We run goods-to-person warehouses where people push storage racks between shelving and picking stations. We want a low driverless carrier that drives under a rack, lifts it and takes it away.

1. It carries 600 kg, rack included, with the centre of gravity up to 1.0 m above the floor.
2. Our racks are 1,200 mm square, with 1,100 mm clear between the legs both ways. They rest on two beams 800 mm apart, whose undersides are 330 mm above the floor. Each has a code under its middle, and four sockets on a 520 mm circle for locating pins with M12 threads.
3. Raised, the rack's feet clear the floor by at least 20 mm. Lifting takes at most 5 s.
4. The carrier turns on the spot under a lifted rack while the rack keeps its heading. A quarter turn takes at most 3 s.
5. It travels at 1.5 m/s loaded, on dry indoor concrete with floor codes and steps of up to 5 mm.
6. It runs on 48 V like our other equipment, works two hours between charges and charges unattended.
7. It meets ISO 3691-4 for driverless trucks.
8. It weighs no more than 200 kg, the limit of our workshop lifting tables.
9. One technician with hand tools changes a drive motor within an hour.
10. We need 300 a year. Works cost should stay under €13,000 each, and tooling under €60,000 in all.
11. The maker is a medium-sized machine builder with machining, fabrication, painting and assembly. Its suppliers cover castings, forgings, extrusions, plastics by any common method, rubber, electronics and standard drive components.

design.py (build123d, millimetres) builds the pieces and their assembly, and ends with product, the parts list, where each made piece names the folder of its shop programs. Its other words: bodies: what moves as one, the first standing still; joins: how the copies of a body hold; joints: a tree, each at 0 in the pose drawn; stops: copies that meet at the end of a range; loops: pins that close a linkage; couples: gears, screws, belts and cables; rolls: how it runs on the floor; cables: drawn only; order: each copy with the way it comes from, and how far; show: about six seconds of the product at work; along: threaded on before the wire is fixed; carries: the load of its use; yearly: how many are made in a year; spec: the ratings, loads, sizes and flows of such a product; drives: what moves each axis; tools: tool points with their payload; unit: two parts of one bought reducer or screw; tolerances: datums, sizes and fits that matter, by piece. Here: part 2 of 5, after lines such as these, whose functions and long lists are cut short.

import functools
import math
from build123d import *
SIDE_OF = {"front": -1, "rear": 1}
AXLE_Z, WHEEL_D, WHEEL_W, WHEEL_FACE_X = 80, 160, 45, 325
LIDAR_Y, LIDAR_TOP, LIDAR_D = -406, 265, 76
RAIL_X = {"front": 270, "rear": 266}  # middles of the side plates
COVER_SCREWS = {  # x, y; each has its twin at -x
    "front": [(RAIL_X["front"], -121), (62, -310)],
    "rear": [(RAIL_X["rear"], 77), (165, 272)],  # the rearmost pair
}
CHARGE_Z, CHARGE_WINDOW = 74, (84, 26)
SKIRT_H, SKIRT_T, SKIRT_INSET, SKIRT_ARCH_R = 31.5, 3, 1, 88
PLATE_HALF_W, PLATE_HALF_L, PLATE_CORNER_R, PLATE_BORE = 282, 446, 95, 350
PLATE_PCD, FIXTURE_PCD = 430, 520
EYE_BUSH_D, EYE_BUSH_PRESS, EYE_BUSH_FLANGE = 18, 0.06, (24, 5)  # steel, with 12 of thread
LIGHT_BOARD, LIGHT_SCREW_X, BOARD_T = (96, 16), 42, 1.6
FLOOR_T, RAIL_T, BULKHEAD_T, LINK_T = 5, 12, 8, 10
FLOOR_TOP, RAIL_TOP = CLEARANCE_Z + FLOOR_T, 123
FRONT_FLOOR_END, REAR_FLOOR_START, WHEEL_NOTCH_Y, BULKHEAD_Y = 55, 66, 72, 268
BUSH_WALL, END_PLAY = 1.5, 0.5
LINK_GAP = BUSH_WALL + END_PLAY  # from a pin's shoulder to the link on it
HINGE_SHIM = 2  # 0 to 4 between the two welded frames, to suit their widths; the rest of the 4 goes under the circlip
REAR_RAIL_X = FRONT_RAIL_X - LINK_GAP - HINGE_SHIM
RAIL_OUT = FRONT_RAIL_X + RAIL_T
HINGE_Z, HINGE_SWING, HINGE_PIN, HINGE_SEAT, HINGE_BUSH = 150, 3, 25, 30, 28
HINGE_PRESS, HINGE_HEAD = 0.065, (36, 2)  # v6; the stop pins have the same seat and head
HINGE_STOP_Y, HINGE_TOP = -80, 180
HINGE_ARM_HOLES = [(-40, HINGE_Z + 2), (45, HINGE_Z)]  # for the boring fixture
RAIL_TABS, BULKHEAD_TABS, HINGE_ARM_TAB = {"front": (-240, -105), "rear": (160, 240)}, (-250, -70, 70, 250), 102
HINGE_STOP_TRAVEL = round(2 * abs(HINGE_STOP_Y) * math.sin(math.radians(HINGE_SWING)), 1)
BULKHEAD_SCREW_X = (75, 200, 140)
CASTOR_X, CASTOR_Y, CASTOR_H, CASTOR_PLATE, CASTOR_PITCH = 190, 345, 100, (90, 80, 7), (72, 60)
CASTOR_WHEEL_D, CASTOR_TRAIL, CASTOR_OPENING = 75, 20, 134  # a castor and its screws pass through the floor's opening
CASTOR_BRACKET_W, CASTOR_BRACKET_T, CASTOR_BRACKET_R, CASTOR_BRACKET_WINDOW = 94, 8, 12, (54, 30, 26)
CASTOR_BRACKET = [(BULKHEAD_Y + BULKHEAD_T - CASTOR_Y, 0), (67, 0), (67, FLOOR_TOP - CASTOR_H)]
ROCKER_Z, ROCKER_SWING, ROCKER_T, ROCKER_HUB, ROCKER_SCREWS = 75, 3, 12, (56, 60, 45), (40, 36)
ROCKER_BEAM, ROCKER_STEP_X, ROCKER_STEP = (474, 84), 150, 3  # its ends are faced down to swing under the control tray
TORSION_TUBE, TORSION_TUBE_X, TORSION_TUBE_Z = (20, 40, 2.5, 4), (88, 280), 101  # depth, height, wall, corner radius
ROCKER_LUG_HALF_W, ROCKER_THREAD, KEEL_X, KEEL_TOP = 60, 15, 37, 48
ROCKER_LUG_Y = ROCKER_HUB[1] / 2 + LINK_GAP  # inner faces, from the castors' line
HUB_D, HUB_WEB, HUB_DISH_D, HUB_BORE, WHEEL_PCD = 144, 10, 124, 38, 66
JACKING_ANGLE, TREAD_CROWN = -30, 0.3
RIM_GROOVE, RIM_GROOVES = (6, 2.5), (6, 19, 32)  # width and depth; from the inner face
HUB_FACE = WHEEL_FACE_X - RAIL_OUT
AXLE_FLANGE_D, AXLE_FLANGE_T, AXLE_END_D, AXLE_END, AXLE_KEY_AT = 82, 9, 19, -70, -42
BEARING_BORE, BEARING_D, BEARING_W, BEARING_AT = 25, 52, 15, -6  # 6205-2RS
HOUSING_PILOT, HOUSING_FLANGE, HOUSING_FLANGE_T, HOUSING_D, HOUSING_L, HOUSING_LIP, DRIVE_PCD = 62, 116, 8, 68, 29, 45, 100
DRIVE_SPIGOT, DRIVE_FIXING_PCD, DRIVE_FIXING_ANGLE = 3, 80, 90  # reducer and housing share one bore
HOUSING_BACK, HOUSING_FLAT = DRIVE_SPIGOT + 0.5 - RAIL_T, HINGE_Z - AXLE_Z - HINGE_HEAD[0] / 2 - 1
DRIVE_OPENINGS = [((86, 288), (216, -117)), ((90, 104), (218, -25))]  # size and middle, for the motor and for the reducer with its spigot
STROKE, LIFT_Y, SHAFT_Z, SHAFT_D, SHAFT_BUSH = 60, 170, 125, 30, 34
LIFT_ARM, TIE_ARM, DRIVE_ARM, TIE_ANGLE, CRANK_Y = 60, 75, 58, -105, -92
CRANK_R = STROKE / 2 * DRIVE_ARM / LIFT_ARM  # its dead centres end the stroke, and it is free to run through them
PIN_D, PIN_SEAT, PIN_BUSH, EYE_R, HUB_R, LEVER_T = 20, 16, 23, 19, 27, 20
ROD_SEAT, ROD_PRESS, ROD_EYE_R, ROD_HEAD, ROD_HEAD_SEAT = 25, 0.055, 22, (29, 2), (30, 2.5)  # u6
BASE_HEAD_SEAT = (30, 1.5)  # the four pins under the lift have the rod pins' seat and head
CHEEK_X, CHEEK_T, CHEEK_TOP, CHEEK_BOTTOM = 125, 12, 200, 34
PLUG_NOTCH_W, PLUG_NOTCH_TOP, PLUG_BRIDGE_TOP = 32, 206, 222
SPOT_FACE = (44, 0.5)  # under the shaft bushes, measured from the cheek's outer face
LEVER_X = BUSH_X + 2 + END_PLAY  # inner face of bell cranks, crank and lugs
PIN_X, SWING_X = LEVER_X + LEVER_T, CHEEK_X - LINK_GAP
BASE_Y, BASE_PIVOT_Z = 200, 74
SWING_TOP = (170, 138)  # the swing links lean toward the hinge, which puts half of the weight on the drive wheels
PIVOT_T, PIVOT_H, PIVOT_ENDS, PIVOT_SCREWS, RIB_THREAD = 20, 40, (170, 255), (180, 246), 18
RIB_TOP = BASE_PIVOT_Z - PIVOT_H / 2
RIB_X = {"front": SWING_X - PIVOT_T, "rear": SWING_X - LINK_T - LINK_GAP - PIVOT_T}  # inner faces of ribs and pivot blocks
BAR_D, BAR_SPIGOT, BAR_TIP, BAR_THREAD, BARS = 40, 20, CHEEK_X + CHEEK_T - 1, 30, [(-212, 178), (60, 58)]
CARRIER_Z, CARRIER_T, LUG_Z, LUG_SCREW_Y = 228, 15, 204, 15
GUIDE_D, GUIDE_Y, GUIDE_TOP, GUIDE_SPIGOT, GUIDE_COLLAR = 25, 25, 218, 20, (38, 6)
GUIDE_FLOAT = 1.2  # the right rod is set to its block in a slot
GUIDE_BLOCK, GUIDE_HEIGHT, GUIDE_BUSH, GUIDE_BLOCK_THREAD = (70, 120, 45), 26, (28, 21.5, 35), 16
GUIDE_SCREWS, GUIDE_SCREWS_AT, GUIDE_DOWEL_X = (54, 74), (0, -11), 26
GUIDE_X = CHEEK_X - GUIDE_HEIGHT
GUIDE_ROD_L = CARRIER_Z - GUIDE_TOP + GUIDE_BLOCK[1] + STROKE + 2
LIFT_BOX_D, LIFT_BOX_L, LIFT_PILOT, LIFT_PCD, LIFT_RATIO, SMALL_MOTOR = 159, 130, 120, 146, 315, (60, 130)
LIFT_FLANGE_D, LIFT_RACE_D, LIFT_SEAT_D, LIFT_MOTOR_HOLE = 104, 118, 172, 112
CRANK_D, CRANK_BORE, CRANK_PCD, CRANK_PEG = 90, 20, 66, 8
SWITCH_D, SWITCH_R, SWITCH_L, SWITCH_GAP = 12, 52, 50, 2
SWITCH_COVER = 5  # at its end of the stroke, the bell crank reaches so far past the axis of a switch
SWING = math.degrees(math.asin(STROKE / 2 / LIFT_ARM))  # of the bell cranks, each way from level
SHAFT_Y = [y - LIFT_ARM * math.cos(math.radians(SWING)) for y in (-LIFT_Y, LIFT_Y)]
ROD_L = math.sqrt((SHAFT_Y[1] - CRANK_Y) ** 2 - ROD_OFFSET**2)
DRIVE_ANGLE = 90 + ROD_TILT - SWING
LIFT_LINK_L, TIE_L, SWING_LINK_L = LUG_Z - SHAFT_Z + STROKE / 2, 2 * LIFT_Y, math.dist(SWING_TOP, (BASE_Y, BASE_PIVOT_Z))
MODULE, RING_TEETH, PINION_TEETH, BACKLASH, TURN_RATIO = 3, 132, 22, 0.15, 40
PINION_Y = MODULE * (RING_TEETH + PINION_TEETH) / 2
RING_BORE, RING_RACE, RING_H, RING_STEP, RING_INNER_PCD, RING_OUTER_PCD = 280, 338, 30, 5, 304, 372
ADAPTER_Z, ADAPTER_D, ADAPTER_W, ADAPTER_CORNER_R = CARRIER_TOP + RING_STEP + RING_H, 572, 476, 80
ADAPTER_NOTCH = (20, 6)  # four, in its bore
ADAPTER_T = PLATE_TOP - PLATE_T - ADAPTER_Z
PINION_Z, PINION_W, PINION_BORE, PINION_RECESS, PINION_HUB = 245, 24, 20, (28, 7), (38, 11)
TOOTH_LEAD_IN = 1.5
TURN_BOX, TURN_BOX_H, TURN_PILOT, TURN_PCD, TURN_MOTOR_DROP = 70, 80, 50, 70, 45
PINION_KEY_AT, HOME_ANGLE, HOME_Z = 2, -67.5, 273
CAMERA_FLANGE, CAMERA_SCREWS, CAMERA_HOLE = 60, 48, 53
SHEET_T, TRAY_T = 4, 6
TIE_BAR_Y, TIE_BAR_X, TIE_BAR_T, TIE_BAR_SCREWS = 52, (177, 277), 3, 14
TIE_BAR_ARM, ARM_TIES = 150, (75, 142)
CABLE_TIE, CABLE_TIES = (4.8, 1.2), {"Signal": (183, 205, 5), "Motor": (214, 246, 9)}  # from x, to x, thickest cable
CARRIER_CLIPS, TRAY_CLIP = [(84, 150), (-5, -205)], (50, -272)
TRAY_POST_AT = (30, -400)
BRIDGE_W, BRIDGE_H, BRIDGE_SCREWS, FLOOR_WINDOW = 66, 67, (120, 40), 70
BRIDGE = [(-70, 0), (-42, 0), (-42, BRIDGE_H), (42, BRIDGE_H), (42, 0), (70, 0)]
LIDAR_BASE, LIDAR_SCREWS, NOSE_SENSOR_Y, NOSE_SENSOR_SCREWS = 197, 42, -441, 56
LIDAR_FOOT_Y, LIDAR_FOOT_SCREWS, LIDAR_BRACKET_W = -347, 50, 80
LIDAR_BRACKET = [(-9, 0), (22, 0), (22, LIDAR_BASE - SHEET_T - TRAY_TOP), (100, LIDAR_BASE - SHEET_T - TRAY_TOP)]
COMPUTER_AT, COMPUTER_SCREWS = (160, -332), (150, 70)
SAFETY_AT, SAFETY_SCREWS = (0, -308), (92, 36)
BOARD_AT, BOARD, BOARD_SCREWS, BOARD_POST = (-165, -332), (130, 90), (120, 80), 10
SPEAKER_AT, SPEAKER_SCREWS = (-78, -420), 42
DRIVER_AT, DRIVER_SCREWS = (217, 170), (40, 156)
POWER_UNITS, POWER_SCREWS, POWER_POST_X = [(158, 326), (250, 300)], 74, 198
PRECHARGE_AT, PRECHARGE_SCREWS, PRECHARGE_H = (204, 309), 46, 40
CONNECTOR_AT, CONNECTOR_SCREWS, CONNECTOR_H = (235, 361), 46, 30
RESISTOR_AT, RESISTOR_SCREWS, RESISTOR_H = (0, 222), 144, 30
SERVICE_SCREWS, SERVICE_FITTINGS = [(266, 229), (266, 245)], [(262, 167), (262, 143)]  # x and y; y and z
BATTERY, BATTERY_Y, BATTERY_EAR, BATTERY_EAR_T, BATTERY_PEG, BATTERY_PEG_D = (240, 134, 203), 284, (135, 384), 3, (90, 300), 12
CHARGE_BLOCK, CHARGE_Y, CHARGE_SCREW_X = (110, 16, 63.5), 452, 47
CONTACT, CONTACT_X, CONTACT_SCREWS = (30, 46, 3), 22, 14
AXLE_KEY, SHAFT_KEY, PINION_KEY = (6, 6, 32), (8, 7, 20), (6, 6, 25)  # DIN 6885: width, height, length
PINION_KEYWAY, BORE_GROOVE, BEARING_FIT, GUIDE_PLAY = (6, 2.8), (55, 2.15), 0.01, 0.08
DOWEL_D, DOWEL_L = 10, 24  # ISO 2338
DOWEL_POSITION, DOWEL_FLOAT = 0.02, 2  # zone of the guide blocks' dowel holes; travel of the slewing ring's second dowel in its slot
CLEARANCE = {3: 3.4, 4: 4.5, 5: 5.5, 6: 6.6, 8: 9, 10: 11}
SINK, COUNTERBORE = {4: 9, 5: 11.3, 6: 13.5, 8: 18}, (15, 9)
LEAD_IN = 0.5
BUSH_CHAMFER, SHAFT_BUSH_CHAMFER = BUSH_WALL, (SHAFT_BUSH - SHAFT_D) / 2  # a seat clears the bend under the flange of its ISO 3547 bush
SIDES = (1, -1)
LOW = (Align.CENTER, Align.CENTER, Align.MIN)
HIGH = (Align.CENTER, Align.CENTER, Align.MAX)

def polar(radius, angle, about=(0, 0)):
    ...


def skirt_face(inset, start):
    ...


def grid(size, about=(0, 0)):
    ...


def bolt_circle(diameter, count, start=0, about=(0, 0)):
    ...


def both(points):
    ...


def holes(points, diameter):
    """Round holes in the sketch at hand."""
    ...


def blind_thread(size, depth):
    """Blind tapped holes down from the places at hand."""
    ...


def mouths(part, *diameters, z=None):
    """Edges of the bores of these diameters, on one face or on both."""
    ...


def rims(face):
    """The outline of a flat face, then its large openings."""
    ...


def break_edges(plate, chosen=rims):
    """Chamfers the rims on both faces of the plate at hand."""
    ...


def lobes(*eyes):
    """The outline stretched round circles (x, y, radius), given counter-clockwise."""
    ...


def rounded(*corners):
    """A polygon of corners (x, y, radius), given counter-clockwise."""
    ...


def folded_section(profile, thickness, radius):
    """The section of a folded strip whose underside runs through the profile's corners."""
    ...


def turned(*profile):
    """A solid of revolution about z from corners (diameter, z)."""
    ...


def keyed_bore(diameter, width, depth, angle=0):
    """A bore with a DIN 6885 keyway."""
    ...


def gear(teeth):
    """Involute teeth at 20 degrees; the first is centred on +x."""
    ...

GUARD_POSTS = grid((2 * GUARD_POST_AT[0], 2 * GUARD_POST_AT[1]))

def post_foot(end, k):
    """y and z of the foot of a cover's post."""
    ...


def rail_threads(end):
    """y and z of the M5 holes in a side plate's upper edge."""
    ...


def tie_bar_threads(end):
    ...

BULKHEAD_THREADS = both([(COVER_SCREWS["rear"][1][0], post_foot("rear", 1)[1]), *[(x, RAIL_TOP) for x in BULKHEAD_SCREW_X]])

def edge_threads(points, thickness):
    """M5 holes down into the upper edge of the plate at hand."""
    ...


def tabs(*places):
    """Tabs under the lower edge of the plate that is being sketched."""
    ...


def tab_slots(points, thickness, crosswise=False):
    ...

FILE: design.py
def floor_plan(end):
    with BuildSketch() as floor:
        add(skirt_face(SKIRT_T, WHEEL_NOTCH_Y), rotation=180 * (end == "front"))
        with Locations((0, FRONT_FLOOR_END if end == "front" else REAR_FLOOR_START)):
            Rectangle(2 * RAIL_OUT, 150, align=(Align.CENTER, Align.MAX if end == "front" else Align.MIN))
        holes(both([(CASTOR_X, SIDE_OF[end] * CASTOR_Y)]), CASTOR_OPENING)
        tab_slots(both([(RAIL_X[end], y) for y in RAIL_TABS[end]]), RAIL_T)
        tab_slots(both([(RIB_X[end] + PIVOT_T / 2, SIDE_OF[end] * BASE_Y)]), PIVOT_T)
        tab_slots([(x, SIDE_OF[end] * (BULKHEAD_Y + BULKHEAD_T / 2)) for x in BULKHEAD_TABS], BULKHEAD_T, True)
    return floor.sketch


def free_rims(face):
    """Of a floor: its edge at the hinge, where no skirt is welded on, then its large openings."""
    outline, *openings = rims(face)
    return [Wire(outline.edges().filter_by_position(Axis.Y, -WHEEL_NOTCH_Y - 1, WHEEL_NOTCH_Y + 1)), *openings]


def make_front_floor():
    with BuildPart() as floor:
        with BuildSketch():
            add(floor_plan("front"))
            holes([(0, 0)], FLOOR_WINDOW)
            tab_slots([(0, -CASTOR_Y + side * (ROCKER_LUG_Y + LINK_T / 2)) for side in SIDES], LINK_T, True)
            with Locations((0, -143)):
                RectangleRounded(170, 160, 30, mode=Mode.SUBTRACT)  # air and service opening
            for size, middle in DRIVE_OPENINGS:
                with Locations(*both([middle])):
                    RectangleRounded(*size, 4, mode=Mode.SUBTRACT)
            holes([SPEAKER_AT, *bolt_circle(28, 6, 0, SPEAKER_AT)], 8)
            holes(grid((SPEAKER_SCREWS,) * 2, SPEAKER_AT), 3)
            holes(grid(BRIDGE_SCREWS), 4)
            holes(both([TRAY_POST_AT]), 5)
        extrude(amount=FLOOR_T)
        break_edges(floor, free_rims)
    return floor.part


def make_rear_floor():
    with BuildPart() as floor:
        with BuildSketch():
            add(floor_plan("rear"))
            tab_slots(both([(REAR_RAIL_X - LINK_T / 2, HINGE_ARM_TAB)]), LINK_T)
            with Locations((0, 140)):
                RectangleRounded(150, 84, 20, mode=Mode.SUBTRACT)  # air and service opening
            holes(both([(RESISTOR_SCREWS / 2, RESISTOR_AT[1])]), 4)
            holes(both([BATTERY_PEG]), BATTERY_PEG_D + 0.5)
            holes(both([*grid(DRIVER_SCREWS, DRIVER_AT), (CHARGE_SCREW_X, CHARGE_Y)]), 5)
        extrude(amount=FLOOR_T)
        break_edges(floor, free_rims)
    return floor.part


def make_front_side_plate():
    post_y, post_z = post_foot("front", 0)
    with BuildPart() as plate:
        with BuildSketch():
            add(rounded((-BULKHEAD_Y, FLOOR_TOP, 0), (FRONT_FLOOR_END, FLOOR_TOP, 0), (FRONT_FLOOR_END, RAIL_TOP + 5, 15), (18, HINGE_TOP, 20), (HINGE_STOP_Y - 28, HINGE_TOP, 26), (post_y + 11, post_z, 4),
                        (post_y - 10, post_z, 3), (post_y - 16, RAIL_TOP, 3), (-BULKHEAD_Y, RAIL_TOP, 0)))
            tabs(*RAIL_TABS["front"])
            with Locations((-165, 64)):
                RectangleRounded(166, 46, 15, mode=Mode.SUBTRACT)
            holes([(0, AXLE_Z)], HOUSING_PILOT)
            holes(bolt_circle(DRIVE_PCD, 4, 45, (0, AXLE_Z)), CLEARANCE[8])
            holes([(0, HINGE_Z), (HINGE_STOP_Y, HINGE_Z)], HINGE_SEAT)
        extrude(amount=RAIL_T)
        chamfer(mouths(plate, HOUSING_PILOT, HINGE_SEAT), LEAD_IN)
        with Locations(*bolt_circle(DRIVE_FIXING_PCD, 2, DRIVE_FIXING_ANGLE, (0, AXLE_Z))):
            Hole(CLEARANCE[5] / 2)
        edge_threads(rail_threads("front"), RAIL_T / 2)
    return plate.part


def make_rear_side_plate():
    post_y, post_z = post_foot("rear", 0)
    with BuildPart() as plate:
        with BuildSketch():
            add(rounded((REAR_FLOOR_START, FLOOR_TOP, 0), (BULKHEAD_Y, FLOOR_TOP, 0), (BULKHEAD_Y, RAIL_TOP, 0), (post_y + 20, RAIL_TOP, 4), (post_y + 12, post_z, 4), (REAR_FLOOR_START, post_z, 2)))
            tabs(*RAIL_TABS["rear"])
            with Locations((195, 70)):
                RectangleRounded(106, 56, 15, mode=Mode.SUBTRACT)
            with Locations((HINGE_ARM_TAB, 66)):
                RectangleRounded(32, 48, 15, mode=Mode.SUBTRACT)  # the hinge arm is welded on round this opening too
        extrude(amount=RAIL_T)
        edge_threads(rail_threads("rear"), RAIL_T / 2)
    return plate.part


def make_hinge_arm():
    with BuildPart() as arm:
        with BuildSketch():
            add(rounded((REAR_FLOOR_START + 8, FLOOR_TOP, 0), (130, FLOOR_TOP, 0), (130, 100, 20), (72, HINGE_TOP, 8), (28, HINGE_TOP, 20), (6, HINGE_Z + 23, 20), (HINGE_STOP_Y - 21, HINGE_Z + 23, 14),
                        (HINGE_STOP_Y - 21, HINGE_Z - 23, 14), (-66, HINGE_Z - 23, 20), (-46, HINGE_Z - 19, 20), (0, HINGE_Z - 21, 30), (56, HINGE_Z - 19, 8), (REAR_FLOOR_START + 8, 90, 20)))
            tabs(HINGE_ARM_TAB)
            holes([(0, HINGE_Z)], HINGE_BUSH)
            holes(HINGE_ARM_HOLES, CLEARANCE[8])
            with Locations((HINGE_STOP_Y, HINGE_Z)):
                SlotOverall(PIN_D + HINGE_STOP_TRAVEL, PIN_D + 1.5, rotation=90, mode=Mode.SUBTRACT)  # its ends stop the hinge
        extrude(amount=LINK_T)
        chamfer(mouths(arm, HINGE_BUSH), BUSH_CHAMFER)
        edge_threads(tie_bar_threads("rear"), LINK_T / 2)
    return arm.part


def make_bulkhead():
    boss_x, boss_z = BULKHEAD_THREADS[0]
    right = [(RAIL_OUT + 6, FLOOR_TOP, 0), (RAIL_OUT + 6, RAIL_TOP, 4), (boss_x + 14, RAIL_TOP, 2), (boss_x + 10, boss_z, 2), (boss_x - 10, boss_z, 2), (boss_x - 14, RAIL_TOP, 2)]
    with BuildPart() as bulkhead:
        with BuildSketch():
            add(rounded(*right, *[(-x, z, r) for x, z, r in right[::-1]]))
            tabs(*BULKHEAD_TABS)
            with Locations((0, 84)):
                RectangleRounded(170, 40, 19, mode=Mode.SUBTRACT)
        extrude(amount=BULKHEAD_T)
        edge_threads(BULKHEAD_THREADS, BULKHEAD_T / 2)
    return bulkhead.part


def make_torsion_tube():
    """Welded along the front bulkhead, it takes the twist from rib and keel past the gearmotor's opening to the side plate. Its upper seam stops 10 short of each thread."""
    (depth, height, wall, radius), (start, end) = TORSION_TUBE, TORSION_TUBE_X
    with BuildPart() as tube:
        with BuildSketch(Plane.YZ):
            RectangleRounded(depth, height, radius)
            RectangleRounded(depth - 2 * wall, height - 2 * wall, radius - wall, mode=Mode.SUBTRACT)
        extrude(amount=(end - start) / 2, both=True)
    return tube.part


def make_rib():
    """Its top is the seat of a pivot block."""
    start, end = PIVOT_ENDS
    with BuildPart() as rib:
        with BuildSketch():
            add(rounded((start - 16, FLOOR_TOP, 0), (BULKHEAD_Y, FLOOR_TOP, 0), (BULKHEAD_Y, RIB_TOP - 5, 0), (end + 5, RIB_TOP - 5, 3), (end, RIB_TOP, 0), (start, RIB_TOP, 0)))
            tabs(BASE_Y)
        extrude(amount=PIVOT_T)
        with Locations(*[Location((y, RIB_TOP, PIVOT_T / 2), (-90, 0, 0)) for y in PIVOT_SCREWS]):
            blind_thread(8, RIB_THREAD)
    return rib.part


def pivot_block(bore, lead_in):
    """Goes on the lift at the bench, and is screwed down on its rib from above."""
    start, end = PIVOT_ENDS
    with BuildPart() as block:
        with BuildSketch():
            with Locations(((start + end) / 2, BASE_PIVOT_Z)):
                Rectangle(end - start, PIVOT_H)
            holes([(BASE_Y, BASE_PIVOT_Z)], bore)
        extrude(amount=PIVOT_T)
        chamfer(mouths(block, bore), lead_in)
        with Locations(*[(y, BASE_PIVOT_Z, PIVOT_T / 2) for y in PIVOT_SCREWS]):
            Cylinder(CLEARANCE[8] / 2, PIVOT_H, rotation=(90, 0, 0), mode=Mode.SUBTRACT)
    return block.part


def make_front_pivot_block():
    return pivot_block(PIN_BUSH, BUSH_CHAMFER)


def make_rear_pivot_block():
    return pivot_block(PIN_SEAT, LEAD_IN)


def make_rocker_lug():
    """Its upper corners stop the rocker."""
    swing = math.radians(ROCKER_SWING)
    top = ROCKER_Z + (CASTOR_H - ROCKER_Z - ROCKER_LUG_HALF_W * math.sin(swing)) / math.cos(swing)
    with BuildPart() as lug:
        with BuildSketch():
            add(rounded((-KEEL_X, FLOOR_TOP, 0), (KEEL_X, FLOOR_TOP, 0), (KEEL_X, KEEL_TOP + 8, 10), (ROCKER_LUG_HALF_W + 2, top - 12, 4), (ROCKER_LUG_HALF_W + 2, top, 2), (-ROCKER_LUG_HALF_W - 2, top, 2), (-ROCKER_LUG_HALF_W - 2, top - 12, 4), (-KEEL_X, KEEL_TOP + 8, 10)))
            tabs(0)
            holes([(0, ROCKER_Z)], PIN_D)
        extrude(amount=LINK_T)
        chamfer(mouths(lug, PIN_D), LEAD_IN)
    return lug.part


def make_keel():
    """Ties both rocker lugs to the front bulkhead."""
    back, front = -BULKHEAD_Y - BULKHEAD_T, -CASTOR_Y - ROCKER_LUG_Y - LINK_T
    with BuildPart() as keel:
        with BuildSketch():
            add(rounded((front, FLOOR_TOP, 0), (back, FLOOR_TOP, 0), (back, KEEL_TOP + 12, 0), (back - 20, KEEL_TOP + 12, 4), (back - 27, KEEL_TOP, 4), (front, KEEL_TOP, 4)))
        extrude(amount=BULKHEAD_T)
    return keel.part


def make_rocker_beam():
    with BuildPart() as beam:
        with BuildSketch():
            RectangleRounded(*ROCKER_BEAM, 10)
            with Locations(*both([(CASTOR_X - 50, 0)])):
                SlotOverall(150, 30, mode=Mode.SUBTRACT)
            holes(both(grid(CASTOR_PITCH, (CASTOR_X, 0))), 8)
        extrude(amount=ROCKER_T)
        with Locations((ROCKER_STEP_X, 0, ROCKER_T)):
            step = Box(*ROCKER_BEAM, ROCKER_STEP, align=(Align.MIN, Align.CENTER, Align.MAX), mode=Mode.SUBTRACT)
        mirror(step, Plane.YZ, mode=Mode.SUBTRACT)
        with Locations(*[(x, y, ROCKER_T) for x, y in grid(ROCKER_SCREWS)]):
            CounterSinkHole(CLEARANCE[8] / 2, SINK[8] / 2, counter_sink_angle=90)
    return beam.part


def make_rocker_hub():
    """Its origin is the middle of the face under the beam."""
    with BuildPart() as hub:
        Box(*ROCKER_HUB, align=HIGH)
        with Locations((0, 0, ROCKER_Z - CASTOR_H)):
            Cylinder(PIN_BUSH / 2, ROCKER_HUB[1], rotation=(90, 0, 0), mode=Mode.SUBTRACT)
        chamfer(mouths(hub, PIN_BUSH), BUSH_CHAMFER)
        with Locations(*grid(ROCKER_SCREWS)):
            blind_thread(8, ROCKER_THREAD)
    return hub.part


def make_castor_bracket():
    with BuildPart() as bracket:
        with BuildSketch(Plane.XZ):
            add(folded_section(CASTOR_BRACKET, CASTOR_BRACKET_T, CASTOR_BRACKET_R))
        extrude(amount=CASTOR_BRACKET_W / 2, both=True)
        with BuildSketch():
            with Locations(*grid(CASTOR_PITCH[::-1])):
                Circle(8 / 2)
            with Locations(*[(0, side * (POWER_POST_X - CASTOR_X)) for side in SIDES]):
                Circle(5 / 2)
        extrude(amount=CASTOR_BRACKET_T, mode=Mode.SUBTRACT)
        (leg, foot), (width, height, above) = CASTOR_BRACKET[-1], CASTOR_BRACKET_WINDOW
        with BuildSketch(Plane.YZ.offset(leg)):
            with Locations((0, foot + above)):
                RectangleRounded(width, height, 8)
        extrude(amount=CASTOR_BRACKET_T, mode=Mode.SUBTRACT)
    return bracket.part


# ---------------------------------------------------------------- pins
RUNNING, PRESSED = -0.03, 0.03  # on the shaft's diameter: f7 and s6
GROOVE = {20: (19, 1.3), 25: (23.9, 1.3), 30: (28.6, 1.6)}  # DIN 471
JOURNAL_L = LINK_T + LINK_GAP + END_PLAY
HINGE_JOURNAL_L, PIN_TIP = JOURNAL_L + 2 * HINGE_SHIM, 3
PIVOT_JOURNAL_L = LINK_GAP + PIVOT_T + HINGE_SHIM + END_PLAY
ROCKER_PIN_L, ROCKER_PIN_HEAD = 2 * (ROCKER_LUG_Y + LINK_T) + END_PLAY, (26, 4)
# Roots of the headed pins: diameter and length of the seat, diameter and thickness of the head
LEVER_ROOT = (ROD_SEAT + ROD_PRESS, LEVER_T - ROD_HEAD_SEAT[1], *ROD_HEAD)
CHEEK_ROOT = (ROD_SEAT + ROD_PRESS, CHEEK_T - BASE_HEAD_SEAT[1], *ROD_HEAD)
FRAME_ROOT = (HINGE_SEAT + HINGE_PRESS, RAIL_T, *HINGE_HEAD)


def grooved_end(size, z, fit=RUNNING):
    """Profile of a journal's end, from the near side of its circlip groove at z."""
    d, (groove, width) = size + fit, GROOVE[size]
    return [(d, z), (groove, z), (groove, z + width), (d, z + width), (d, z + width + PIN_TIP - 0.8), (d - 1.6, z + width + PIN_TIP), (0, z + width + PIN_TIP)]


def stepped_pin(size, seat, seat_l):
    """Pressed in up to its shoulder at z = 0."""
    return turned((0, -seat_l), (seat - 1, -seat_l), (seat + PRESSED, 1.5 - seat_l), (seat + PRESSED, 0), (size + RUNNING, 0), *grooved_end(size, JOURNAL_L))


def make_link_pin():
    return stepped_pin(PIN_D, PIN_SEAT, LEVER_T - 0.5)


def headed_pin(size, journal_l, root):
    """Pressed in from behind until its seat is flush at z = 0; it is captive between its head and its circlip."""
    seat, seat_l, head, thickness = root
    return turned((0, -seat_l - thickness), (head, -seat_l - thickness), (head, -seat_l), (seat, -seat_l), (seat, -LEAD_IN), (seat - 2 * LEAD_IN, 0), (size + RUNNING, 0), *grooved_end(size, journal_l))


def make_base_pin():
    return headed_pin(PIN_D, JOURNAL_L, CHEEK_ROOT)


def make_pivot_pin():
    return headed_pin(PIN_D, PIVOT_JOURNAL_L, CHEEK_ROOT)


def make_rod_pin():
    return headed_pin(PIN_D, JOURNAL_L, LEVER_ROOT)


def make_hinge_pin():
    return headed_pin(HINGE_PIN, HINGE_JOURNAL_L, FRAME_ROOT)


def make_stop_pin():
    return headed_pin(PIN_D, HINGE_JOURNAL_L, FRAME_ROOT)


def make_rocker_pin():
    head, thickness = ROCKER_PIN_HEAD
    return turned((0, -thickness), (head, -thickness), (head, 0), (PIN_D + RUNNING, 0), *grooved_end(PIN_D, ROCKER_PIN_L))


# ---------------------------------------------------------------- drive wheels
AXLE_SEAT = HUB_FACE - HUB_WEB
BEARINGS_END = BEARING_AT + 2 * BEARING_W


def rim_grooves():
    width, depth = RIM_GROOVE
    with BuildPart() as rings:
        with BuildSketch(Plane.XZ):
            with Locations(*[(HUB_D / 2, HUB_FACE - WHEEL_W + z) for z in RIM_GROOVES]):
                Rectangle(depth, width, align=(Align.MAX, Align.MIN))
        revolve(axis=Axis.Z)
    return rings.part


def make_wheel_hub():
    """Its rim is knurled all over, grooved, and primed to bond the tread."""
    inner = HUB_FACE - WHEEL_W
    with BuildPart() as hub:
        add(turned((HUB_BORE + 1, AXLE_SEAT), (HUB_DISH_D - 4, AXLE_SEAT), (HUB_DISH_D, AXLE_SEAT - 2), (HUB_DISH_D, inner + 1), (HUB_DISH_D + 2, inner), (HUB_D, inner), (HUB_D, HUB_FACE - 0.5), (HUB_D - 1, HUB_FACE),
                   (HUB_BORE + 1, HUB_FACE), (HUB_BORE, HUB_FACE - 0.5), (HUB_BORE, AXLE_SEAT + 0.5)))
        add(rim_grooves(), mode=Mode.SUBTRACT)
        with Locations((0, 0, HUB_FACE)):
            with PolarLocations(WHEEL_PCD / 2, 6):
                CounterSinkHole(CLEARANCE[6] / 2, SINK[6] / 2, counter_sink_angle=90)
            with PolarLocations(WHEEL_PCD / 2, 2, JACKING_ANGLE):
                Hole(6 / 2)  # M6, for jacking the wheel off its spigot
    return hub.part


def make_tread():
    with BuildPart() as tread:
        inner, outer, shoulder = HUB_FACE - WHEEL_W, HUB_FACE - 1, WHEEL_D / 2 - TREAD_CROWN
        with BuildSketch(Plane.XZ):
            add(rounded((HUB_D / 2, inner, 0), (shoulder, inner, 2.5), (WHEEL_D / 2, (inner + outer) / 2, 0), (shoulder, outer, 2.5), (HUB_D / 2, outer, 0)))
        revolve(axis=Axis.Z)
        add(rim_grooves())
    return tread.part


def make_axle():
    seat, end, spigot, (groove, width) = BEARING_BORE + BEARING_FIT, AXLE_END_D + RUNNING, HUB_BORE + RUNNING, GROOVE[BEARING_BORE]
    with BuildPart() as axle:
        add(turned((0, AXLE_END), (end - 2, AXLE_END), (end, AXLE_END + 1), (end, 1 - RAIL_T), (seat - 1.6, 1 - RAIL_T), (seat, 1.8 - RAIL_T), (seat, BEARING_AT - width), (groove, BEARING_AT - width), (groove, BEARING_AT),
                   (seat, BEARING_AT), (seat, BEARINGS_END), (32, BEARINGS_END), (32, AXLE_SEAT - AXLE_FLANGE_T), (AXLE_FLANGE_D - 1, AXLE_SEAT - AXLE_FLANGE_T), (AXLE_FLANGE_D, AXLE_SEAT - AXLE_FLANGE_T + 0.5),
                   (AXLE_FLANGE_D, AXLE_SEAT), (spigot, AXLE_SEAT), (spigot, AXLE_SEAT + 2.5), (spigot - 1, AXLE_SEAT + 3), (0, AXLE_SEAT + 3)))
        with Locations((0, 0, AXLE_SEAT)), PolarLocations(WHEEL_PCD / 2, 6):
            Cylinder(6 / 2, AXLE_FLANGE_T, align=HIGH, mode=Mode.SUBTRACT)
        with BuildSketch(Plane.YZ.offset(AXLE_END_D / 2 - 3.5)):
            with Locations((0, AXLE_KEY_AT)):
                SlotOverall(AXLE_KEY[2], AXLE_KEY[0], rotation=90)
        extrude(amount=6, mode=Mode.SUBTRACT)
    return axle.part


def make_bearing_housing():
    pilot, (groove, width) = HOUSING_PILOT + RUNNING, BORE_GROOVE
    with BuildPart() as housing:
        add(turned((HOUSING_LIP, HOUSING_BACK), (pilot - 1.6, HOUSING_BACK), (pilot, HOUSING_BACK + 0.8), (pilot, 0), (HOUSING_FLANGE, 0), (HOUSING_FLANGE, HOUSING_FLANGE_T - 0.5), (HOUSING_FLANGE - 1, HOUSING_FLANGE_T), (HOUSING_D, HOUSING_FLANGE_T),
                   (HOUSING_D, HOUSING_L - 0.5), (HOUSING_D - 1, HOUSING_L), (BEARING_D + 1.6, HOUSING_L), (BEARING_D, HOUSING_L - 0.8), (BEARING_D, BEARINGS_END + width), (groove, BEARINGS_END + width), (groove, BEARINGS_END),
                   (BEARING_D, BEARINGS_END), (BEARING_D, BEARING_AT), (HOUSING_LIP, BEARING_AT)))  # DIN 472 groove
        with PolarLocations(DRIVE_PCD / 2, 4, 45):
            Hole(CLEARANCE[8] / 2)
        with PolarLocations(DRIVE_FIXING_PCD / 2, 2, DRIVE_FIXING_ANGLE):
            Hole(CLEARANCE[10] / 2)  # over the heads of the reducer's own screws
        with PolarLocations(HOUSING_FLAT, 2, 90):  # the upper flat clears the hinge pin's head
            Box(HOUSING_FLANGE, HOUSING_FLANGE, HOUSING_FLANGE_T, align=(Align.MIN, Align.CENTER, Align.MIN), mode=Mode.SUBTRACT)
    return housing.part


# ---------------------------------------------------------------- lift
# Both switches watch the rear right bell crank: its tie arm covers the first when down, its lift arm the second when up.
TIE_FLANK = TIE_ANGLE - math.degrees(math.acos((HUB_R - EYE_R) / TIE_ARM) - math.acos((HUB_R - SWITCH_COVER) / SWITCH_R))
LIFT_FLANK = SWING + math.degrees(math.acos((HUB_R - EYE_R) / LIFT_ARM) - math.acos((HUB_R - SWITCH_COVER) / SWITCH_R))
SWITCHES = [polar(SWITCH_R, angle, (SHAFT_Y[1], SHAFT_Z)) for angle in (TIE_FLANK, LIFT_FLANK)]
GUIDE_MID = GUIDE_TOP - GUIDE_BLOCK[1] / 2
GUIDE_HOLES, GUIDE_DOWELS = grid(GUIDE_SCREWS, GUIDE_SCREWS_AT), both([(GUIDE_DOWEL_X, GUIDE_SCREWS_AT[1])])

CHEEK_DOWELS = [(GUIDE_Y + y, GUIDE_MID + z) for y, z in GUIDE_DOWELS]
BASE_PINS, LIFT_SCREWS = [(-BASE_Y, BASE_PIVOT_Z), SWING_TOP], bolt_circle(LIFT_PCD, 12, 15)
LIFT_EYE, TIE_EYE, DRIVE_EYE = polar(LIFT_ARM, -SWING), polar(TIE_ARM, TIE_ANGLE), polar(DRIVE_ARM, DRIVE_ANGLE)


def cheek_plan(*bridge, seat=0):
    """bridge: further corners of the upper edge. seat: the diameter to which it swells round the crank's axis."""
    y, z = SWING_TOP
    with BuildSketch() as cheek:
        add(rounded((-226, 48, 24), (-170, 48, 30), (-150, 52, 30), (10, 52, 20), (40, CHEEK_BOTTOM, 20), (85, CHEEK_BOTTOM, 15), (135, 92, 25), (y + 26, z - 20, 22), (y + 26, z + 22, 22), (150, 184, 30), (55, CHEEK_TOP, 30),
                    *bridge, (-238, CHEEK_TOP, 10), (-256, SHAFT_Z, 40)))
        if seat:
            with Locations((CRANK_Y, SHAFT_Z)):
                Circle(seat / 2)
            fillet([v for v in cheek.vertices() if abs(math.hypot(v.X - CRANK_Y, v.Y - SHAFT_Z) - seat / 2) < 0.01], 10)
        with Locations((14, 80)):
            RectangleRounded(48, 32, 15, mode=Mode.SUBTRACT)
        with Locations((86, 160)):
            RectangleRounded(34, 40, 15, mode=Mode.SUBTRACT)
        holes([(y, SHAFT_Z) for y in SHAFT_Y], SHAFT_BUSH)
        holes(BARS, BAR_SPIGOT)
        holes([(GUIDE_Y + y, GUIDE_MID + z) for y, z in GUIDE_HOLES], CLEARANCE[8])
        holes(CHEEK_DOWELS, DOWEL_D)
    return cheek.sketch


def spot_faces(z):
    with Locations(*[(y, SHAFT_Z, z) for y in SHAFT_Y]):
        Cylinder(SPOT_FACE[0] / 2, 2 * SPOT_FACE[1], mode=Mode.SUBTRACT)


def base_pin_seat():
    """The room for a pin in a cheek, from the outer face at z = 0."""
    (head, depth), mouth = BASE_HEAD_SEAT, ROD_SEAT + 2 * LEAD_IN
    return turned((0, 0), (head, 0), (head, depth), (mouth, depth), (ROD_SEAT, depth + LEAD_IN), (ROD_SEAT, CHEEK_T - LEAD_IN), (mouth, CHEEK_T), (0, CHEEK_T))


def make_motor_cheek():
    with BuildPart() as cheek:
        with BuildSketch():
            add(cheek_plan(seat=LIFT_SEAT_D))
            holes([(CRANK_Y, SHAFT_Z)], LIFT_PILOT)
        extrude(amount=CHEEK_T)
        spot_faces(CHEEK_T)
        chamfer(mouths(cheek, SHAFT_BUSH, z=CHEEK_T - SPOT_FACE[1]), SHAFT_BUSH_CHAMFER)
        chamfer([*mouths(cheek, SHAFT_BUSH, z=0), *mouths(cheek, BAR_SPIGOT, LIFT_PILOT)], LEAD_IN)
        with Locations(*[Location((*at, CHEEK_T), (180, 0, 0)) for at in BASE_PINS]):
            add(base_pin_seat(), mode=Mode.SUBTRACT)
        with Locations((CRANK_Y, SHAFT_Z, CHEEK_T)), Locations(*LIFT_SCREWS):
            CounterSinkHole(CLEARANCE[6] / 2, SINK[6] / 2, counter_sink_angle=90)
    return cheek.part


def make_switch_cheek():
    """It bridges a notch for the lift motor's plug and cables."""
    with BuildPart() as cheek:
        with BuildSketch():
            add(cheek_plan((CRANK_Y + 62, CHEEK_TOP, 20), (CRANK_Y + 28, PLUG_BRIDGE_TOP, 20), (CRANK_Y - 28, PLUG_BRIDGE_TOP, 20), (CRANK_Y - 62, CHEEK_TOP, 20)))
            holes([(CRANK_Y, SHAFT_Z)], LIFT_MOTOR_HOLE)
            with Locations((CRANK_Y, SHAFT_Z)):
                RectangleRounded(PLUG_NOTCH_W, PLUG_NOTCH_TOP - SHAFT_Z, 6, align=(Align.CENTER, Align.MIN), mode=Mode.SUBTRACT)
            holes(SWITCHES, SWITCH_D)
        extrude(amount=CHEEK_T)
        spot_faces(0)
        chamfer(mouths(cheek, SHAFT_BUSH, z=SPOT_FACE[1]), SHAFT_BUSH_CHAMFER)
        chamfer([*mouths(cheek, SHAFT_BUSH, z=CHEEK_T), *mouths(cheek, BAR_SPIGOT)], LEAD_IN)
        with Locations(*BASE_PINS):
            add(base_pin_seat(), mode=Mode.SUBTRACT)
    return cheek.part


def make_cross_bar():
    """Its shoulders set the cheeks' distance, and its spigots bring their bores in line."""
    spigot, tip = BAR_SPIGOT + RUNNING, BAR_TIP
    end = [(BAR_D, CHEEK_X), (spigot, CHEEK_X), (spigot, tip - LEAD_IN), (spigot - 2 * LEAD_IN, tip), (0, tip)]
    with BuildPart() as bar:
        add(turned(*[(d, -z) for d, z in end[::-1]], *end))
        with Locations((0, 0, tip), Location((0, 0, -tip), (180, 0, 0))):
            blind_thread(10, BAR_THREAD)
    return bar.part


SHAFT_JOURNAL, SHAFT_PLAY, SHAFT_WAIST = CHEEK_X - 6, 0.04, 29.5


def make_cross_shaft():
    end = [(SHAFT_WAIST, SHAFT_JOURNAL - 1), (SHAFT_D - SHAFT_PLAY, SHAFT_JOURNAL), *grooved_end(SHAFT_D, PIN_X + END_PLAY, -SHAFT_PLAY)]
    with BuildPart() as shaft:
        add(turned(*[(d, -z) for d, z in end[::-1]], *end))
        with BuildSketch(Plane.YZ.offset(SHAFT_D / 2 - 4)):
            with Locations(*[(0, side * PIN_X) for side in SIDES]):
                SlotCenterToCenter(2 * LEVER_T, SHAFT_KEY[0], rotation=90)  # open at the end
        keyseats = extrude(amount=7, mode=Mode.SUBTRACT)
        mirror(keyseats, Plane.YZ, mode=Mode.SUBTRACT)
    return shaft.part


KEY_ANGLES, SHAFT_KEYWAY = (150, 330), (8, 3.3)


def bell_crank(*outline):
    with BuildPart() as crank:
        with BuildSketch():
            add(lobes(*outline))
            for angle in KEY_ANGLES:
                add(keyed_bore(SHAFT_D, *SHAFT_KEYWAY, angle), mode=Mode.SUBTRACT)
            holes([TIE_EYE, LIFT_EYE], PIN_SEAT)
        extrude(amount=LEVER_T)
        chamfer(mouths(crank, PIN_SEAT), LEAD_IN)
    return crank.part


def make_bell_crank():
    return bell_crank((0, 0, HUB_R), (*TIE_EYE, EYE_R), (*LIFT_EYE, EYE_R))


def rod_pin_seat(at):
    head, depth = ROD_HEAD_SEAT
    return Pos(at) * turned((0, 0), (head + 2 * LEAD_IN, 0), (head, LEAD_IN), (head, depth), (ROD_SEAT + 2 * LEAD_IN, depth), (ROD_SEAT, depth + LEAD_IN), (ROD_SEAT, LEVER_T), (0, LEVER_T))


def make_driven_bell_crank():
    with BuildPart() as crank:
        add(bell_crank((0, 0, HUB_R), (*TIE_EYE, EYE_R), (*LIFT_EYE, EYE_R), (*DRIVE_EYE, ROD_EYE_R)))
        add(rod_pin_seat(DRIVE_EYE), mode=Mode.SUBTRACT)
    return crank.part


CRANK_SCREWS, CRANK_PEG_AT = bolt_circle(CRANK_PCD, 6)[1:], polar(CRANK_PCD / 2, 150)


def make_crank():
    with BuildPart() as crank:
        with BuildSketch():
            add(lobes((0, 0, CRANK_D / 2), (CRANK_R, 0, ROD_EYE_R)))
            holes([(0, 0)], CRANK_BORE)
            holes([CRANK_PEG_AT], CRANK_PEG)
        extrude(amount=LEVER_T)
        chamfer(mouths(crank, CRANK_BORE), LEAD_IN)
        add(rod_pin_seat((CRANK_R, 0)), mode=Mode.SUBTRACT)
        with Locations(*[(x, y, LEVER_T) for x, y in CRANK_SCREWS]):
            CounterBoreHole(CLEARANCE[8] / 2, COUNTERBORE[0] / 2, COUNTERBORE[1])
    return crank.part


def link(length, width, lead_in_z=LINK_T):
    """Two bushed eyes, the first at the origin and the second along x."""
    with BuildPart() as part:
        with BuildSketch() as outline:
            Rectangle(length, width, align=(Align.MIN, Align.CENTER))
            with Locations((0, 0), (length, 0)):
                Circle(EYE_R)
            fillet([v for v in outline.vertices() if abs(abs(v.Y) - width / 2) < 0.01], 12)
            holes([(0, 0), (length, 0)], PIN_BUSH)
        extrude(amount=LINK_T)
        chamfer(mouths(part, PIN_BUSH, z=lead_in_z), BUSH_CHAMFER)
    return part.part


def make_lift_link():
    return link(LIFT_LINK_L, 26)


def make_tie_rod():
    with BuildPart() as rod:
        add(link(TIE_L, 20))
        break_edges(rod)
    return rod.part


def make_connecting_rod():
    return link(ROD_L, 26)


def make_swing_link():
    return link(SWING_LINK_L, 28, None)


LUG_THREAD = 14


def make_carrier_lug():
    top, half_w = CARRIER_Z - LUG_Z, LUG_SCREW_Y + 9
    with BuildPart() as lug:
        with BuildSketch():
            add(rounded((half_w, top, 0), (-half_w, top, 0), (-half_w, 5, 10), (-9, -17, 12), (9, -17, 12), (half_w, 5, 10)))
            holes([(0, 0)], PIN_SEAT)
        extrude(amount=LEVER_T)
        chamfer(mouths(lug, PIN_SEAT, z=LEVER_T), LEAD_IN)
        with Locations(*[Location((side * LUG_SCREW_Y, top, LEVER_T / 2), (-90, 0, 0)) for side in SIDES]):
            blind_thread(8, LUG_THREAD)
    return lug.part


GUIDE_THREAD = 22


def make_guide_rod():
    """z = 0 lies under the carrier."""
    rod, spigot, (collar, thickness) = GUIDE_D - GUIDE_PLAY, GUIDE_SPIGOT + RUNNING, GUIDE_COLLAR
    with BuildPart() as part:
        add(turned((0, -GUIDE_ROD_L), (rod - 2, -GUIDE_ROD_L), (rod, 1 - GUIDE_ROD_L), (rod, -thickness - 2), (rod - 1, -thickness - 2), (rod - 1, -thickness), (collar, -thickness), (collar, 0), (spigot, 0),
                   (spigot, CARRIER_T - 1.5), (spigot - 2, CARRIER_T - 0.5), (0, CARRIER_T - 0.5)))
        with Locations((0, 0, CARRIER_T - 0.5)):
            blind_thread(10, GUIDE_THREAD)
    return part.part


def make_guide_block():
    """Two dry bushes, 100 apart, take the turntable's reaction and the rack's inertia. Seat at z = 0, bore along y."""
    with BuildPart() as block:
        Box(*GUIDE_BLOCK, align=LOW)
        with Locations((0, 0, GUIDE_HEIGHT)):
            Cylinder(GUIDE_BUSH[0] / 2, GUIDE_BLOCK[1], rotation=(90, 0, 0), mode=Mode.SUBTRACT)
        chamfer(mouths(block, GUIDE_BUSH[0]), BUSH_CHAMFER)
        with Locations(*[Location((x, y, 0), (180, 0, 0)) for x, y in GUIDE_HOLES]):
            blind_thread(8, GUIDE_BLOCK_THREAD)
        with Locations(*GUIDE_DOWELS):
            Hole(DOWEL_D / 2)
    return block.part


def guide_slot():
    with BuildSketch() as slot:
        with Locations((-GUIDE_X, GUIDE_Y)):
            SlotCenterToCenter(GUIDE_FLOAT, GUIDE_SPIGOT)
    return slot.sketch


LUG_SCREWS = both([(LEVER_X + LEVER_T / 2, end * LIFT_Y + side * LUG_SCREW_Y) for end in SIDES for side in SIDES])
HOME_AT = polar(PLATE_PCD / 2, HOME_ANGLE)
RING_DOWEL_ANGLE, RING_DOWEL_HOLE, ACCESS_HOLE = 45, DOWEL_D - RUNNING, 16
RING_DOWELS = bolt_circle(RING_INNER_PCD, 2, RING_DOWEL_ANGLE)


def dowel_slot():
    """It points at the first dowel, and takes up the scatter of the slewing ring's hole distance."""
    with BuildSketch() as slot:
        with Locations(RING_DOWELS[1]):
            SlotCenterToCenter(DOWEL_FLOAT, RING_DOWEL_HOLE, rotation=RING_DOWEL_ANGLE)
    return slot.sketch


def pivot_screws(y):
    return both([(RIB_X[end] + PIVOT_T / 2, SIDE_OF[end] * y) for end in RIB_X])


def make_carrier():
    right = [(100, -218, 30), (166, -200, 12), (174, -120, 40), (174, 120, 40), (166, 200, 12), (110, 216, 20), (70, 216, 20), (38, PINION_Y + 38, 12)]
    with BuildPart() as carrier:
        with BuildSketch():
            add(rounded(*right, *[(-x, y, r) for x, y, r in right[::-1]]))
            with Locations((0, 88), (0, -88)):
                RectangleRounded(130, 62, 20, mode=Mode.SUBTRACT)
            holes([(0, 0)], CAMERA_HOLE)
            holes([*grid((CAMERA_SCREWS,) * 2), *GUARD_POSTS], 4)
            holes([(GUIDE_X, GUIDE_Y)], GUIDE_SPIGOT)
            add(guide_slot(), mode=Mode.SUBTRACT)
            holes(LUG_SCREWS, CLEARANCE[8])
            holes(bolt_circle(RING_INNER_PCD, 8, 22.5), 8)
            holes(RING_DOWELS[:1], RING_DOWEL_HOLE)  # hole and slot are cut with the reducer's pilot, and set the gears' centres
            add(dowel_slot(), mode=Mode.SUBTRACT)
            holes([(0, PINION_Y)], TURN_PILOT)
            holes(pivot_screws(PIVOT_SCREWS[0]), ACCESS_HOLE)
            holes(CARRIER_CLIPS, 5)
            holes([HOME_AT], SWITCH_D)
        extrude(amount=CARRIER_T)
        seats = [w for w in carrier.faces().sort_by(Axis.Z)[0].inner_wires() if round(w.bounding_box().size.Y, 1) in (GUIDE_SPIGOT, TURN_PILOT)]
        chamfer([e for w in seats for e in w.edges()], LEAD_IN)
        with Locations((0, PINION_Y, CARRIER_T)), PolarLocations(TURN_PCD / 2, 4, 45):
            CounterSinkHole(CLEARANCE[5] / 2, SINK[5] / 2, counter_sink_angle=90)
    return carrier.part


# ---------------------------------------------------------------- turntable
def make_pinion():
    over, (hub, hub_l) = MODULE * (PINION_TEETH + 2) + 2, PINION_HUB
    with BuildPart() as pinion:
        with BuildSketch():
            add(gear(PINION_TEETH))
        extrude(amount=PINION_W)
        add(turned((over - 2 * (TOOTH_LEAD_IN + 1), 0), (over, 0), (over, TOOTH_LEAD_IN + 1)), mode=Mode.SUBTRACT)
        Cylinder(hub / 2, hub_l, align=HIGH)
        extrude(keyed_bore(PINION_BORE, *PINION_KEYWAY), amount=PINION_W, both=True, mode=Mode.SUBTRACT)
        add(turned((0, -hub_l), (PINION_BORE + 2 * LEAD_IN, -hub_l), (PINION_BORE - 2 * LEAD_IN, 2 * LEAD_IN - hub_l), (0, 2 * LEAD_IN - hub_l)), mode=Mode.SUBTRACT)
        with Locations((0, 0, PINION_W)):
            Cylinder(PINION_RECESS[0] / 2, PINION_RECESS[1], align=HIGH, mode=Mode.SUBTRACT)
    return pinion.part


PLATE_SCREWS = [*bolt_circle(PLATE_PCD, 8), *bolt_circle(FIXTURE_PCD, 4, 45)]
RING_SCREWS, EYE_BUSHES = bolt_circle(RING_OUTER_PCD, 24, 7.5), bolt_circle(FIXTURE_PCD, 4)


def make_adapter_ring():
    """It backs the load plate to beyond the outer screws, so that a rack on the plate's ends bears on it and doesn't prise them."""
    with BuildPart() as ring:
        with BuildSketch() as outline:
            Circle(ADAPTER_D / 2)
            Rectangle(ADAPTER_W, 2 * ADAPTER_D, mode=Mode.INTERSECT)
            fillet(outline.vertices(), ADAPTER_CORNER_R)
            holes([(0, 0)], PLATE_BORE)
            with PolarLocations(PLATE_BORE / 2, 4):
                RectangleRounded(2 * ADAPTER_NOTCH[1], ADAPTER_NOTCH[0], 5, mode=Mode.SUBTRACT)
            holes(PLATE_SCREWS, 8)
            holes(EYE_BUSHES[1::2], EYE_BUSH_FLANGE[0] + 3)
            holes([HOME_AT], 6)
        extrude(amount=ADAPTER_T)
        break_edges(ring)
        with Locations(*[(x, y, ADAPTER_T) for x, y in RING_SCREWS]):
            CounterSinkHole(CLEARANCE[8] / 2, SINK[8] / 2, counter_sink_angle=90)
    return ring.part


# ---------------------------------------------------------------- trays, brackets and boards
BULKHEAD_MID = BULKHEAD_Y + BULKHEAD_T / 2
TRAY_SCREWS = both([*[(x, -BULKHEAD_MID) for x in BULKHEAD_SCREW_X[:2]], TRAY_POST_AT])
LIDAR_FOOT = both([(LIDAR_FOOT_SCREWS / 2, LIDAR_FOOT_Y)])
POWER_TRAY_SCREWS = [*[(x, BULKHEAD_MID) for x in BULKHEAD_SCREW_X[1:]], (POWER_POST_X, CASTOR_Y)]
POWER_FOOT, PRECHARGE_FOOT, CONNECTOR_FOOT, RESISTOR_FOOT = bolt_circle(POWER_SCREWS, 2, 90), bolt_circle(PRECHARGE_SCREWS, 2, 90), bolt_circle(CONNECTOR_SCREWS, 2), bolt_circle(RESISTOR_SCREWS, 2)
POWER_UNIT_SCREWS = [(x + u, y + v) for (x, y), foot in zip([*POWER_UNITS, PRECHARGE_AT, CONNECTOR_AT], [POWER_FOOT, POWER_FOOT, PRECHARGE_FOOT, CONNECTOR_FOOT]) for u, v in foot]


def make_control_tray():
    back, tab = -BULKHEAD_Y - BULKHEAD_T - 3, -BULKHEAD_Y + 4
    right = [(42, -410, 6), (50, -384, 6), (246, -384, 10), (246, back, 6), (214, back, 2), (214, tab, 4), (186, tab, 4), (186, back, 2), (90, back, 2), (90, tab, 4)]
    with BuildPart() as tray:
        with BuildSketch():
            add(rounded(*right, *[(-x, y, r) for x, y, r in right[::-1]]))
            with Locations(COMPUTER_AT, BOARD_AT):
                RectangleRounded(96, 56, 10, mode=Mode.SUBTRACT)
            holes(TRAY_SCREWS, CLEARANCE[5])
            holes([*both([COVER_SCREWS["front"][1]]), *LIDAR_FOOT, TRAY_CLIP], 5)
            holes([*grid(COMPUTER_SCREWS, COMPUTER_AT), *grid(SAFETY_SCREWS, SAFETY_AT)], 4)
            holes(grid(BOARD_SCREWS, BOARD_AT), 3)
        extrude(amount=TRAY_T)
    return tray.part


def make_power_tray():
    """One piece serves both sides, and has the holes of both."""
    back, tab, ear = BULKHEAD_Y + BULKHEAD_T + 3, BULKHEAD_Y - 4, BATTERY_EAR[1] + 10
    with BuildPart() as tray:
        with BuildSketch():
            add(rounded((126, tab, 4), (149, tab, 4), (149, back, 2), (186, back, 2), (186, tab, 4), (222, tab, 2), (228, 255, 2), (256, 255, 2), (256, 222, 4), (276, 222, 4), (276, 345, 8), (266, 373, 4),
                        (150, 373, 4), (146, ear, 4), (126, ear, 4)))
            holes(POWER_TRAY_SCREWS, CLEARANCE[5])
            holes([*POWER_UNIT_SCREWS, *SERVICE_SCREWS], 4)
            holes([BATTERY_EAR], 5)
        extrude(amount=TRAY_T)
    return tray.part


TIE_BAR_FEET = {"front": RAIL_X["front"], "rear": REAR_RAIL_X - LINK_T / 2}


def make_tie_bar():
    """Carries the harness from the hinge past the lift's pins; one pair of its holes fits a side plate, the other a hinge arm."""
    (tip, heel), width, (inner, outer, _) = TIE_BAR_X, CABLE_TIE[0], CABLE_TIES["Signal"]
    upper = [(heel, TIE_BAR_SCREWS, 3), (248, TIE_BAR_SCREWS, 3), (244, 8, 3)]
    arm = [(outer + 2, 8, 6), (outer + 2, TIE_BAR_ARM, 3), (inner - 2, TIE_BAR_ARM, 3), (inner - 2, 14, 3), (tip, 8, 3), (tip, -8, 4)]
    with BuildPart() as bar:
        with BuildSketch():
            add(rounded(*upper, *arm, *[(x, -y, r) for x, y, r in upper[::-1]]))
            holes([(x, side * TIE_BAR_SCREWS / 2) for x in TIE_BAR_FEET.values() for side in SIDES], CLEARANCE[5])
            with Locations(*[(x, 0) for start, end, _ in CABLE_TIES.values() for x in (start - 1.5, end + 1.5)]):
                SlotCenterToCenter(width, 3, rotation=90, mode=Mode.SUBTRACT)
            with Locations(*[(x, y) for x in (inner - 2, outer + 2) for y in ARM_TIES]):
                Rectangle(4, width + 1, mode=Mode.SUBTRACT)
        extrude(amount=TIE_BAR_T)
    return bar.part


def make_camera_bridge():
    with BuildPart() as bridge:
        with BuildSketch(Plane.XZ):
            add(folded_section(BRIDGE, SHEET_T, SHEET_T))
        extrude(amount=BRIDGE_W / 2, both=True)
        with BuildSketch():
            Circle(CAMERA_HOLE / 2)
            with Locations(*grid((CAMERA_SCREWS,) * 2)):
                Circle(4 / 2)
            with Locations(*grid(BRIDGE_SCREWS)):
                Circle(CLEARANCE[4] / 2)
        extrude(amount=2 * BRIDGE_H, mode=Mode.SUBTRACT)
    return bridge.part


def make_lidar_bracket():
    """Its x runs forward from the screws of its foot."""
    with BuildPart() as bracket:
        with BuildSketch(Plane.XZ):
            add(folded_section(LIDAR_BRACKET, SHEET_T, SHEET_T))
        extrude(amount=LIDAR_BRACKET_W / 2, both=True)
        with BuildSketch():
            with Locations(*[(0, x) for x, _ in LIDAR_FOOT]):
                Circle(CLEARANCE[5] / 2)
            with Locations(*grid((LIDAR_SCREWS,) * 2, (LIDAR_FOOT_Y - LIDAR_Y, 0))):
                Circle(CLEARANCE[4] / 2)
            with Locations(*[(LIDAR_FOOT_Y - NOSE_SENSOR_Y, side * NOSE_SENSOR_SCREWS / 2) for side in SIDES]):
                Circle(CLEARANCE[3] / 2)
        extrude(amount=LIDAR_BASE, mode=Mode.SUBTRACT)
    return bracket.part


CONTACT_HOLES = [(side * CONTACT_SCREWS / 2, 0) for side in SIDES]


def make_charging_block():
    with BuildPart() as block:
        Box(*CHARGE_BLOCK, align=LOW)
        with Locations(*both([(CHARGE_SCREW_X, 0)])):
            Hole(CLEARANCE[5] / 2)
        with Locations(*[Location((side * CONTACT_X + x, CHARGE_BLOCK[1] / 2, CHARGE_Z - FLOOR_TOP), (-90, 0, 0)) for side in SIDES for x, _ in CONTACT_HOLES]):
            Cylinder(4 / 2, CHARGE_BLOCK[1], align=HIGH, mode=Mode.SUBTRACT)
    return block.part


def make_charging_contact():
    with BuildPart() as contact:
        with BuildSketch():
            with Locations((0, CONTACT[1] / 2 - 14)):
                RectangleRounded(*CONTACT[:2], 3)
            holes([(0, CONTACT[1] - 22)], CLEARANCE[5])  # the lead is soldered in here
        extrude(amount=CONTACT[2])
        with Locations(*[(x, y, CONTACT[2]) for x, y in CONTACT_HOLES]):
            CounterSinkHole(CLEARANCE[4] / 2, SINK[4] / 2, counter_sink_angle=90)
    return contact.part


def board(size, screws):
    with BuildPart() as part:
        with BuildSketch():
            Rectangle(*size)
            holes(screws, 3.2)
        extrude(amount=BOARD_T)
    return part.part


def make_interface_board():
    return board(BOARD, grid(BOARD_SCREWS))


def make_light_board():
    return board(LIGHT_BOARD, both([(LIGHT_SCREW_X, 0)]))


# ---------------------------------------------------------------- standard parts
@functools.cache
def cap_screw(d, length):  # ISO 4762
    head, key = {3: (5.5, 2.5), 4: (7, 3), 5: (8.5, 4), 6: (10, 5), 8: (13, 6), 10: (16, 8)}[d]
    with BuildPart() as screw:
        add(turned((0, -length), (0.85 * d, -length), (d, 0.075 * d - length), (d, 0), (head, 0), (head, 0.9 * d), (0.9 * head, d), (0, d)))
        with BuildSketch(Plane.XY.offset(d)):
            RegularPolygon(key / 2, 6, major_radius=False)
        extrude(amount=-0.55 * d, mode=Mode.SUBTRACT)
    return screw.part


@functools.cache
def button_screw(d, length):  # ISO 7380
    head, high, key = {3: (5.7, 1.65, 2), 4: (7.6, 2.2, 2.5), 5: (9.5, 2.75, 3), 6: (10.5, 3.3, 4), 8: (14, 4.4, 5)}[d]
    with BuildPart() as screw:
        add(turned((0, -length), (0.8 * d, -length), (d, 0.1 * d - length), (d, 0), (head, 0), (head, 0.15 * high), (0.8 * head, 0.65 * high), (0.45 * head, high), (0, high)))
        with BuildSketch(Plane.XY.offset(high)):
            RegularPolygon(key / 2, 6, major_radius=False)
        extrude(amount=-0.6 * high, mode=Mode.SUBTRACT)
    return screw.part


@functools.cache
def sunk_screw(d, length):  # ISO 10642
    with BuildPart() as screw:
        add(turned((0, -length), (0.8 * d, -length), (d, 0.1 * d - length), (d, -0.62 * d), (2.24 * d, 0), (0, 0)))
        with BuildSketch():
            RegularPolygon({4: 2.5, 5: 3, 6: 4, 8: 5}[d] / 2, 6, major_radius=False)
        extrude(amount=-0.45 * d, mode=Mode.SUBTRACT)
    return screw.part


@functools.cache
def tapping_screw():  # 2.9 x 9.5
    with BuildPart() as screw:
        add(turned((0, -9.5), (0.6, -9.5), (2.9, -7.2), (2.9, 0), (5.5, 0), (5.5, 1.3), (3.6, 2.4), (0, 2.4)))
        with Locations((0, 0, 2.4)):
            Box(2.8, 0.7, 2.4, mode=Mode.SUBTRACT)
            Box(0.7, 2.8, 2.4, mode=Mode.SUBTRACT)
    return screw.part


@functools.cache
def washer(bore, outside, thickness):
    return turned((bore, 0), (outside, 0), (outside, thickness), (bore, thickness))


STUD_L = 6


@functools.cache
def standoff(d, length):
    with BuildPart() as post:
        with BuildSketch():
            RegularPolygon({3: 5.5, 4: 7, 5: 8}[d] / 2, 6, major_radius=False, rotation=30)
        extrude(amount=length)
        Cylinder(d / 2, STUD_L, align=HIGH)
        with Locations((0, 0, length)):
            Cylinder(d / 2, min(2 * d, length - 2), align=HIGH, mode=Mode.SUBTRACT)
    return post.part


@functools.cache
def bush(bore, outside, length, flange):
    """A flanged composite bush; the flange seats at z = 0 and the body goes down."""
    wall = (outside - bore) / 2
    return turned((bore, wall - length), (outside - 0.4, wall - length), (outside, wall - length + 0.6), (outside, 0), (flange, 0), (flange, wall), (bore + 1.2, wall), (bore, wall - 0.6))


@functools.cache
def circlip(size):  # DIN 471
    inner, thickness, width, lug = GROOVE[size][0] / 2, GROOVE[size][1] - 0.1, 0.12 * size, 2 + 0.1 * size
    with BuildPart() as ring:
        with BuildSketch():
            with Locations((0, 0.2 * width)):
                Circle(inner + 0.8 * width)
            Rectangle(12, inner + lug, align=(Align.CENTER, Align.MAX))
            Circle(inner + lug, mode=Mode.INTERSECT)
            Circle(inner, mode=Mode.SUBTRACT)
            Rectangle(3.6, 2 * inner, align=(Align.CENTER, Align.MAX), mode=Mode.SUBTRACT)
            holes(both([(3.9, 0.7 - inner - lug / 2)]), 1.8)
        extrude(amount=thickness)
    return ring.part
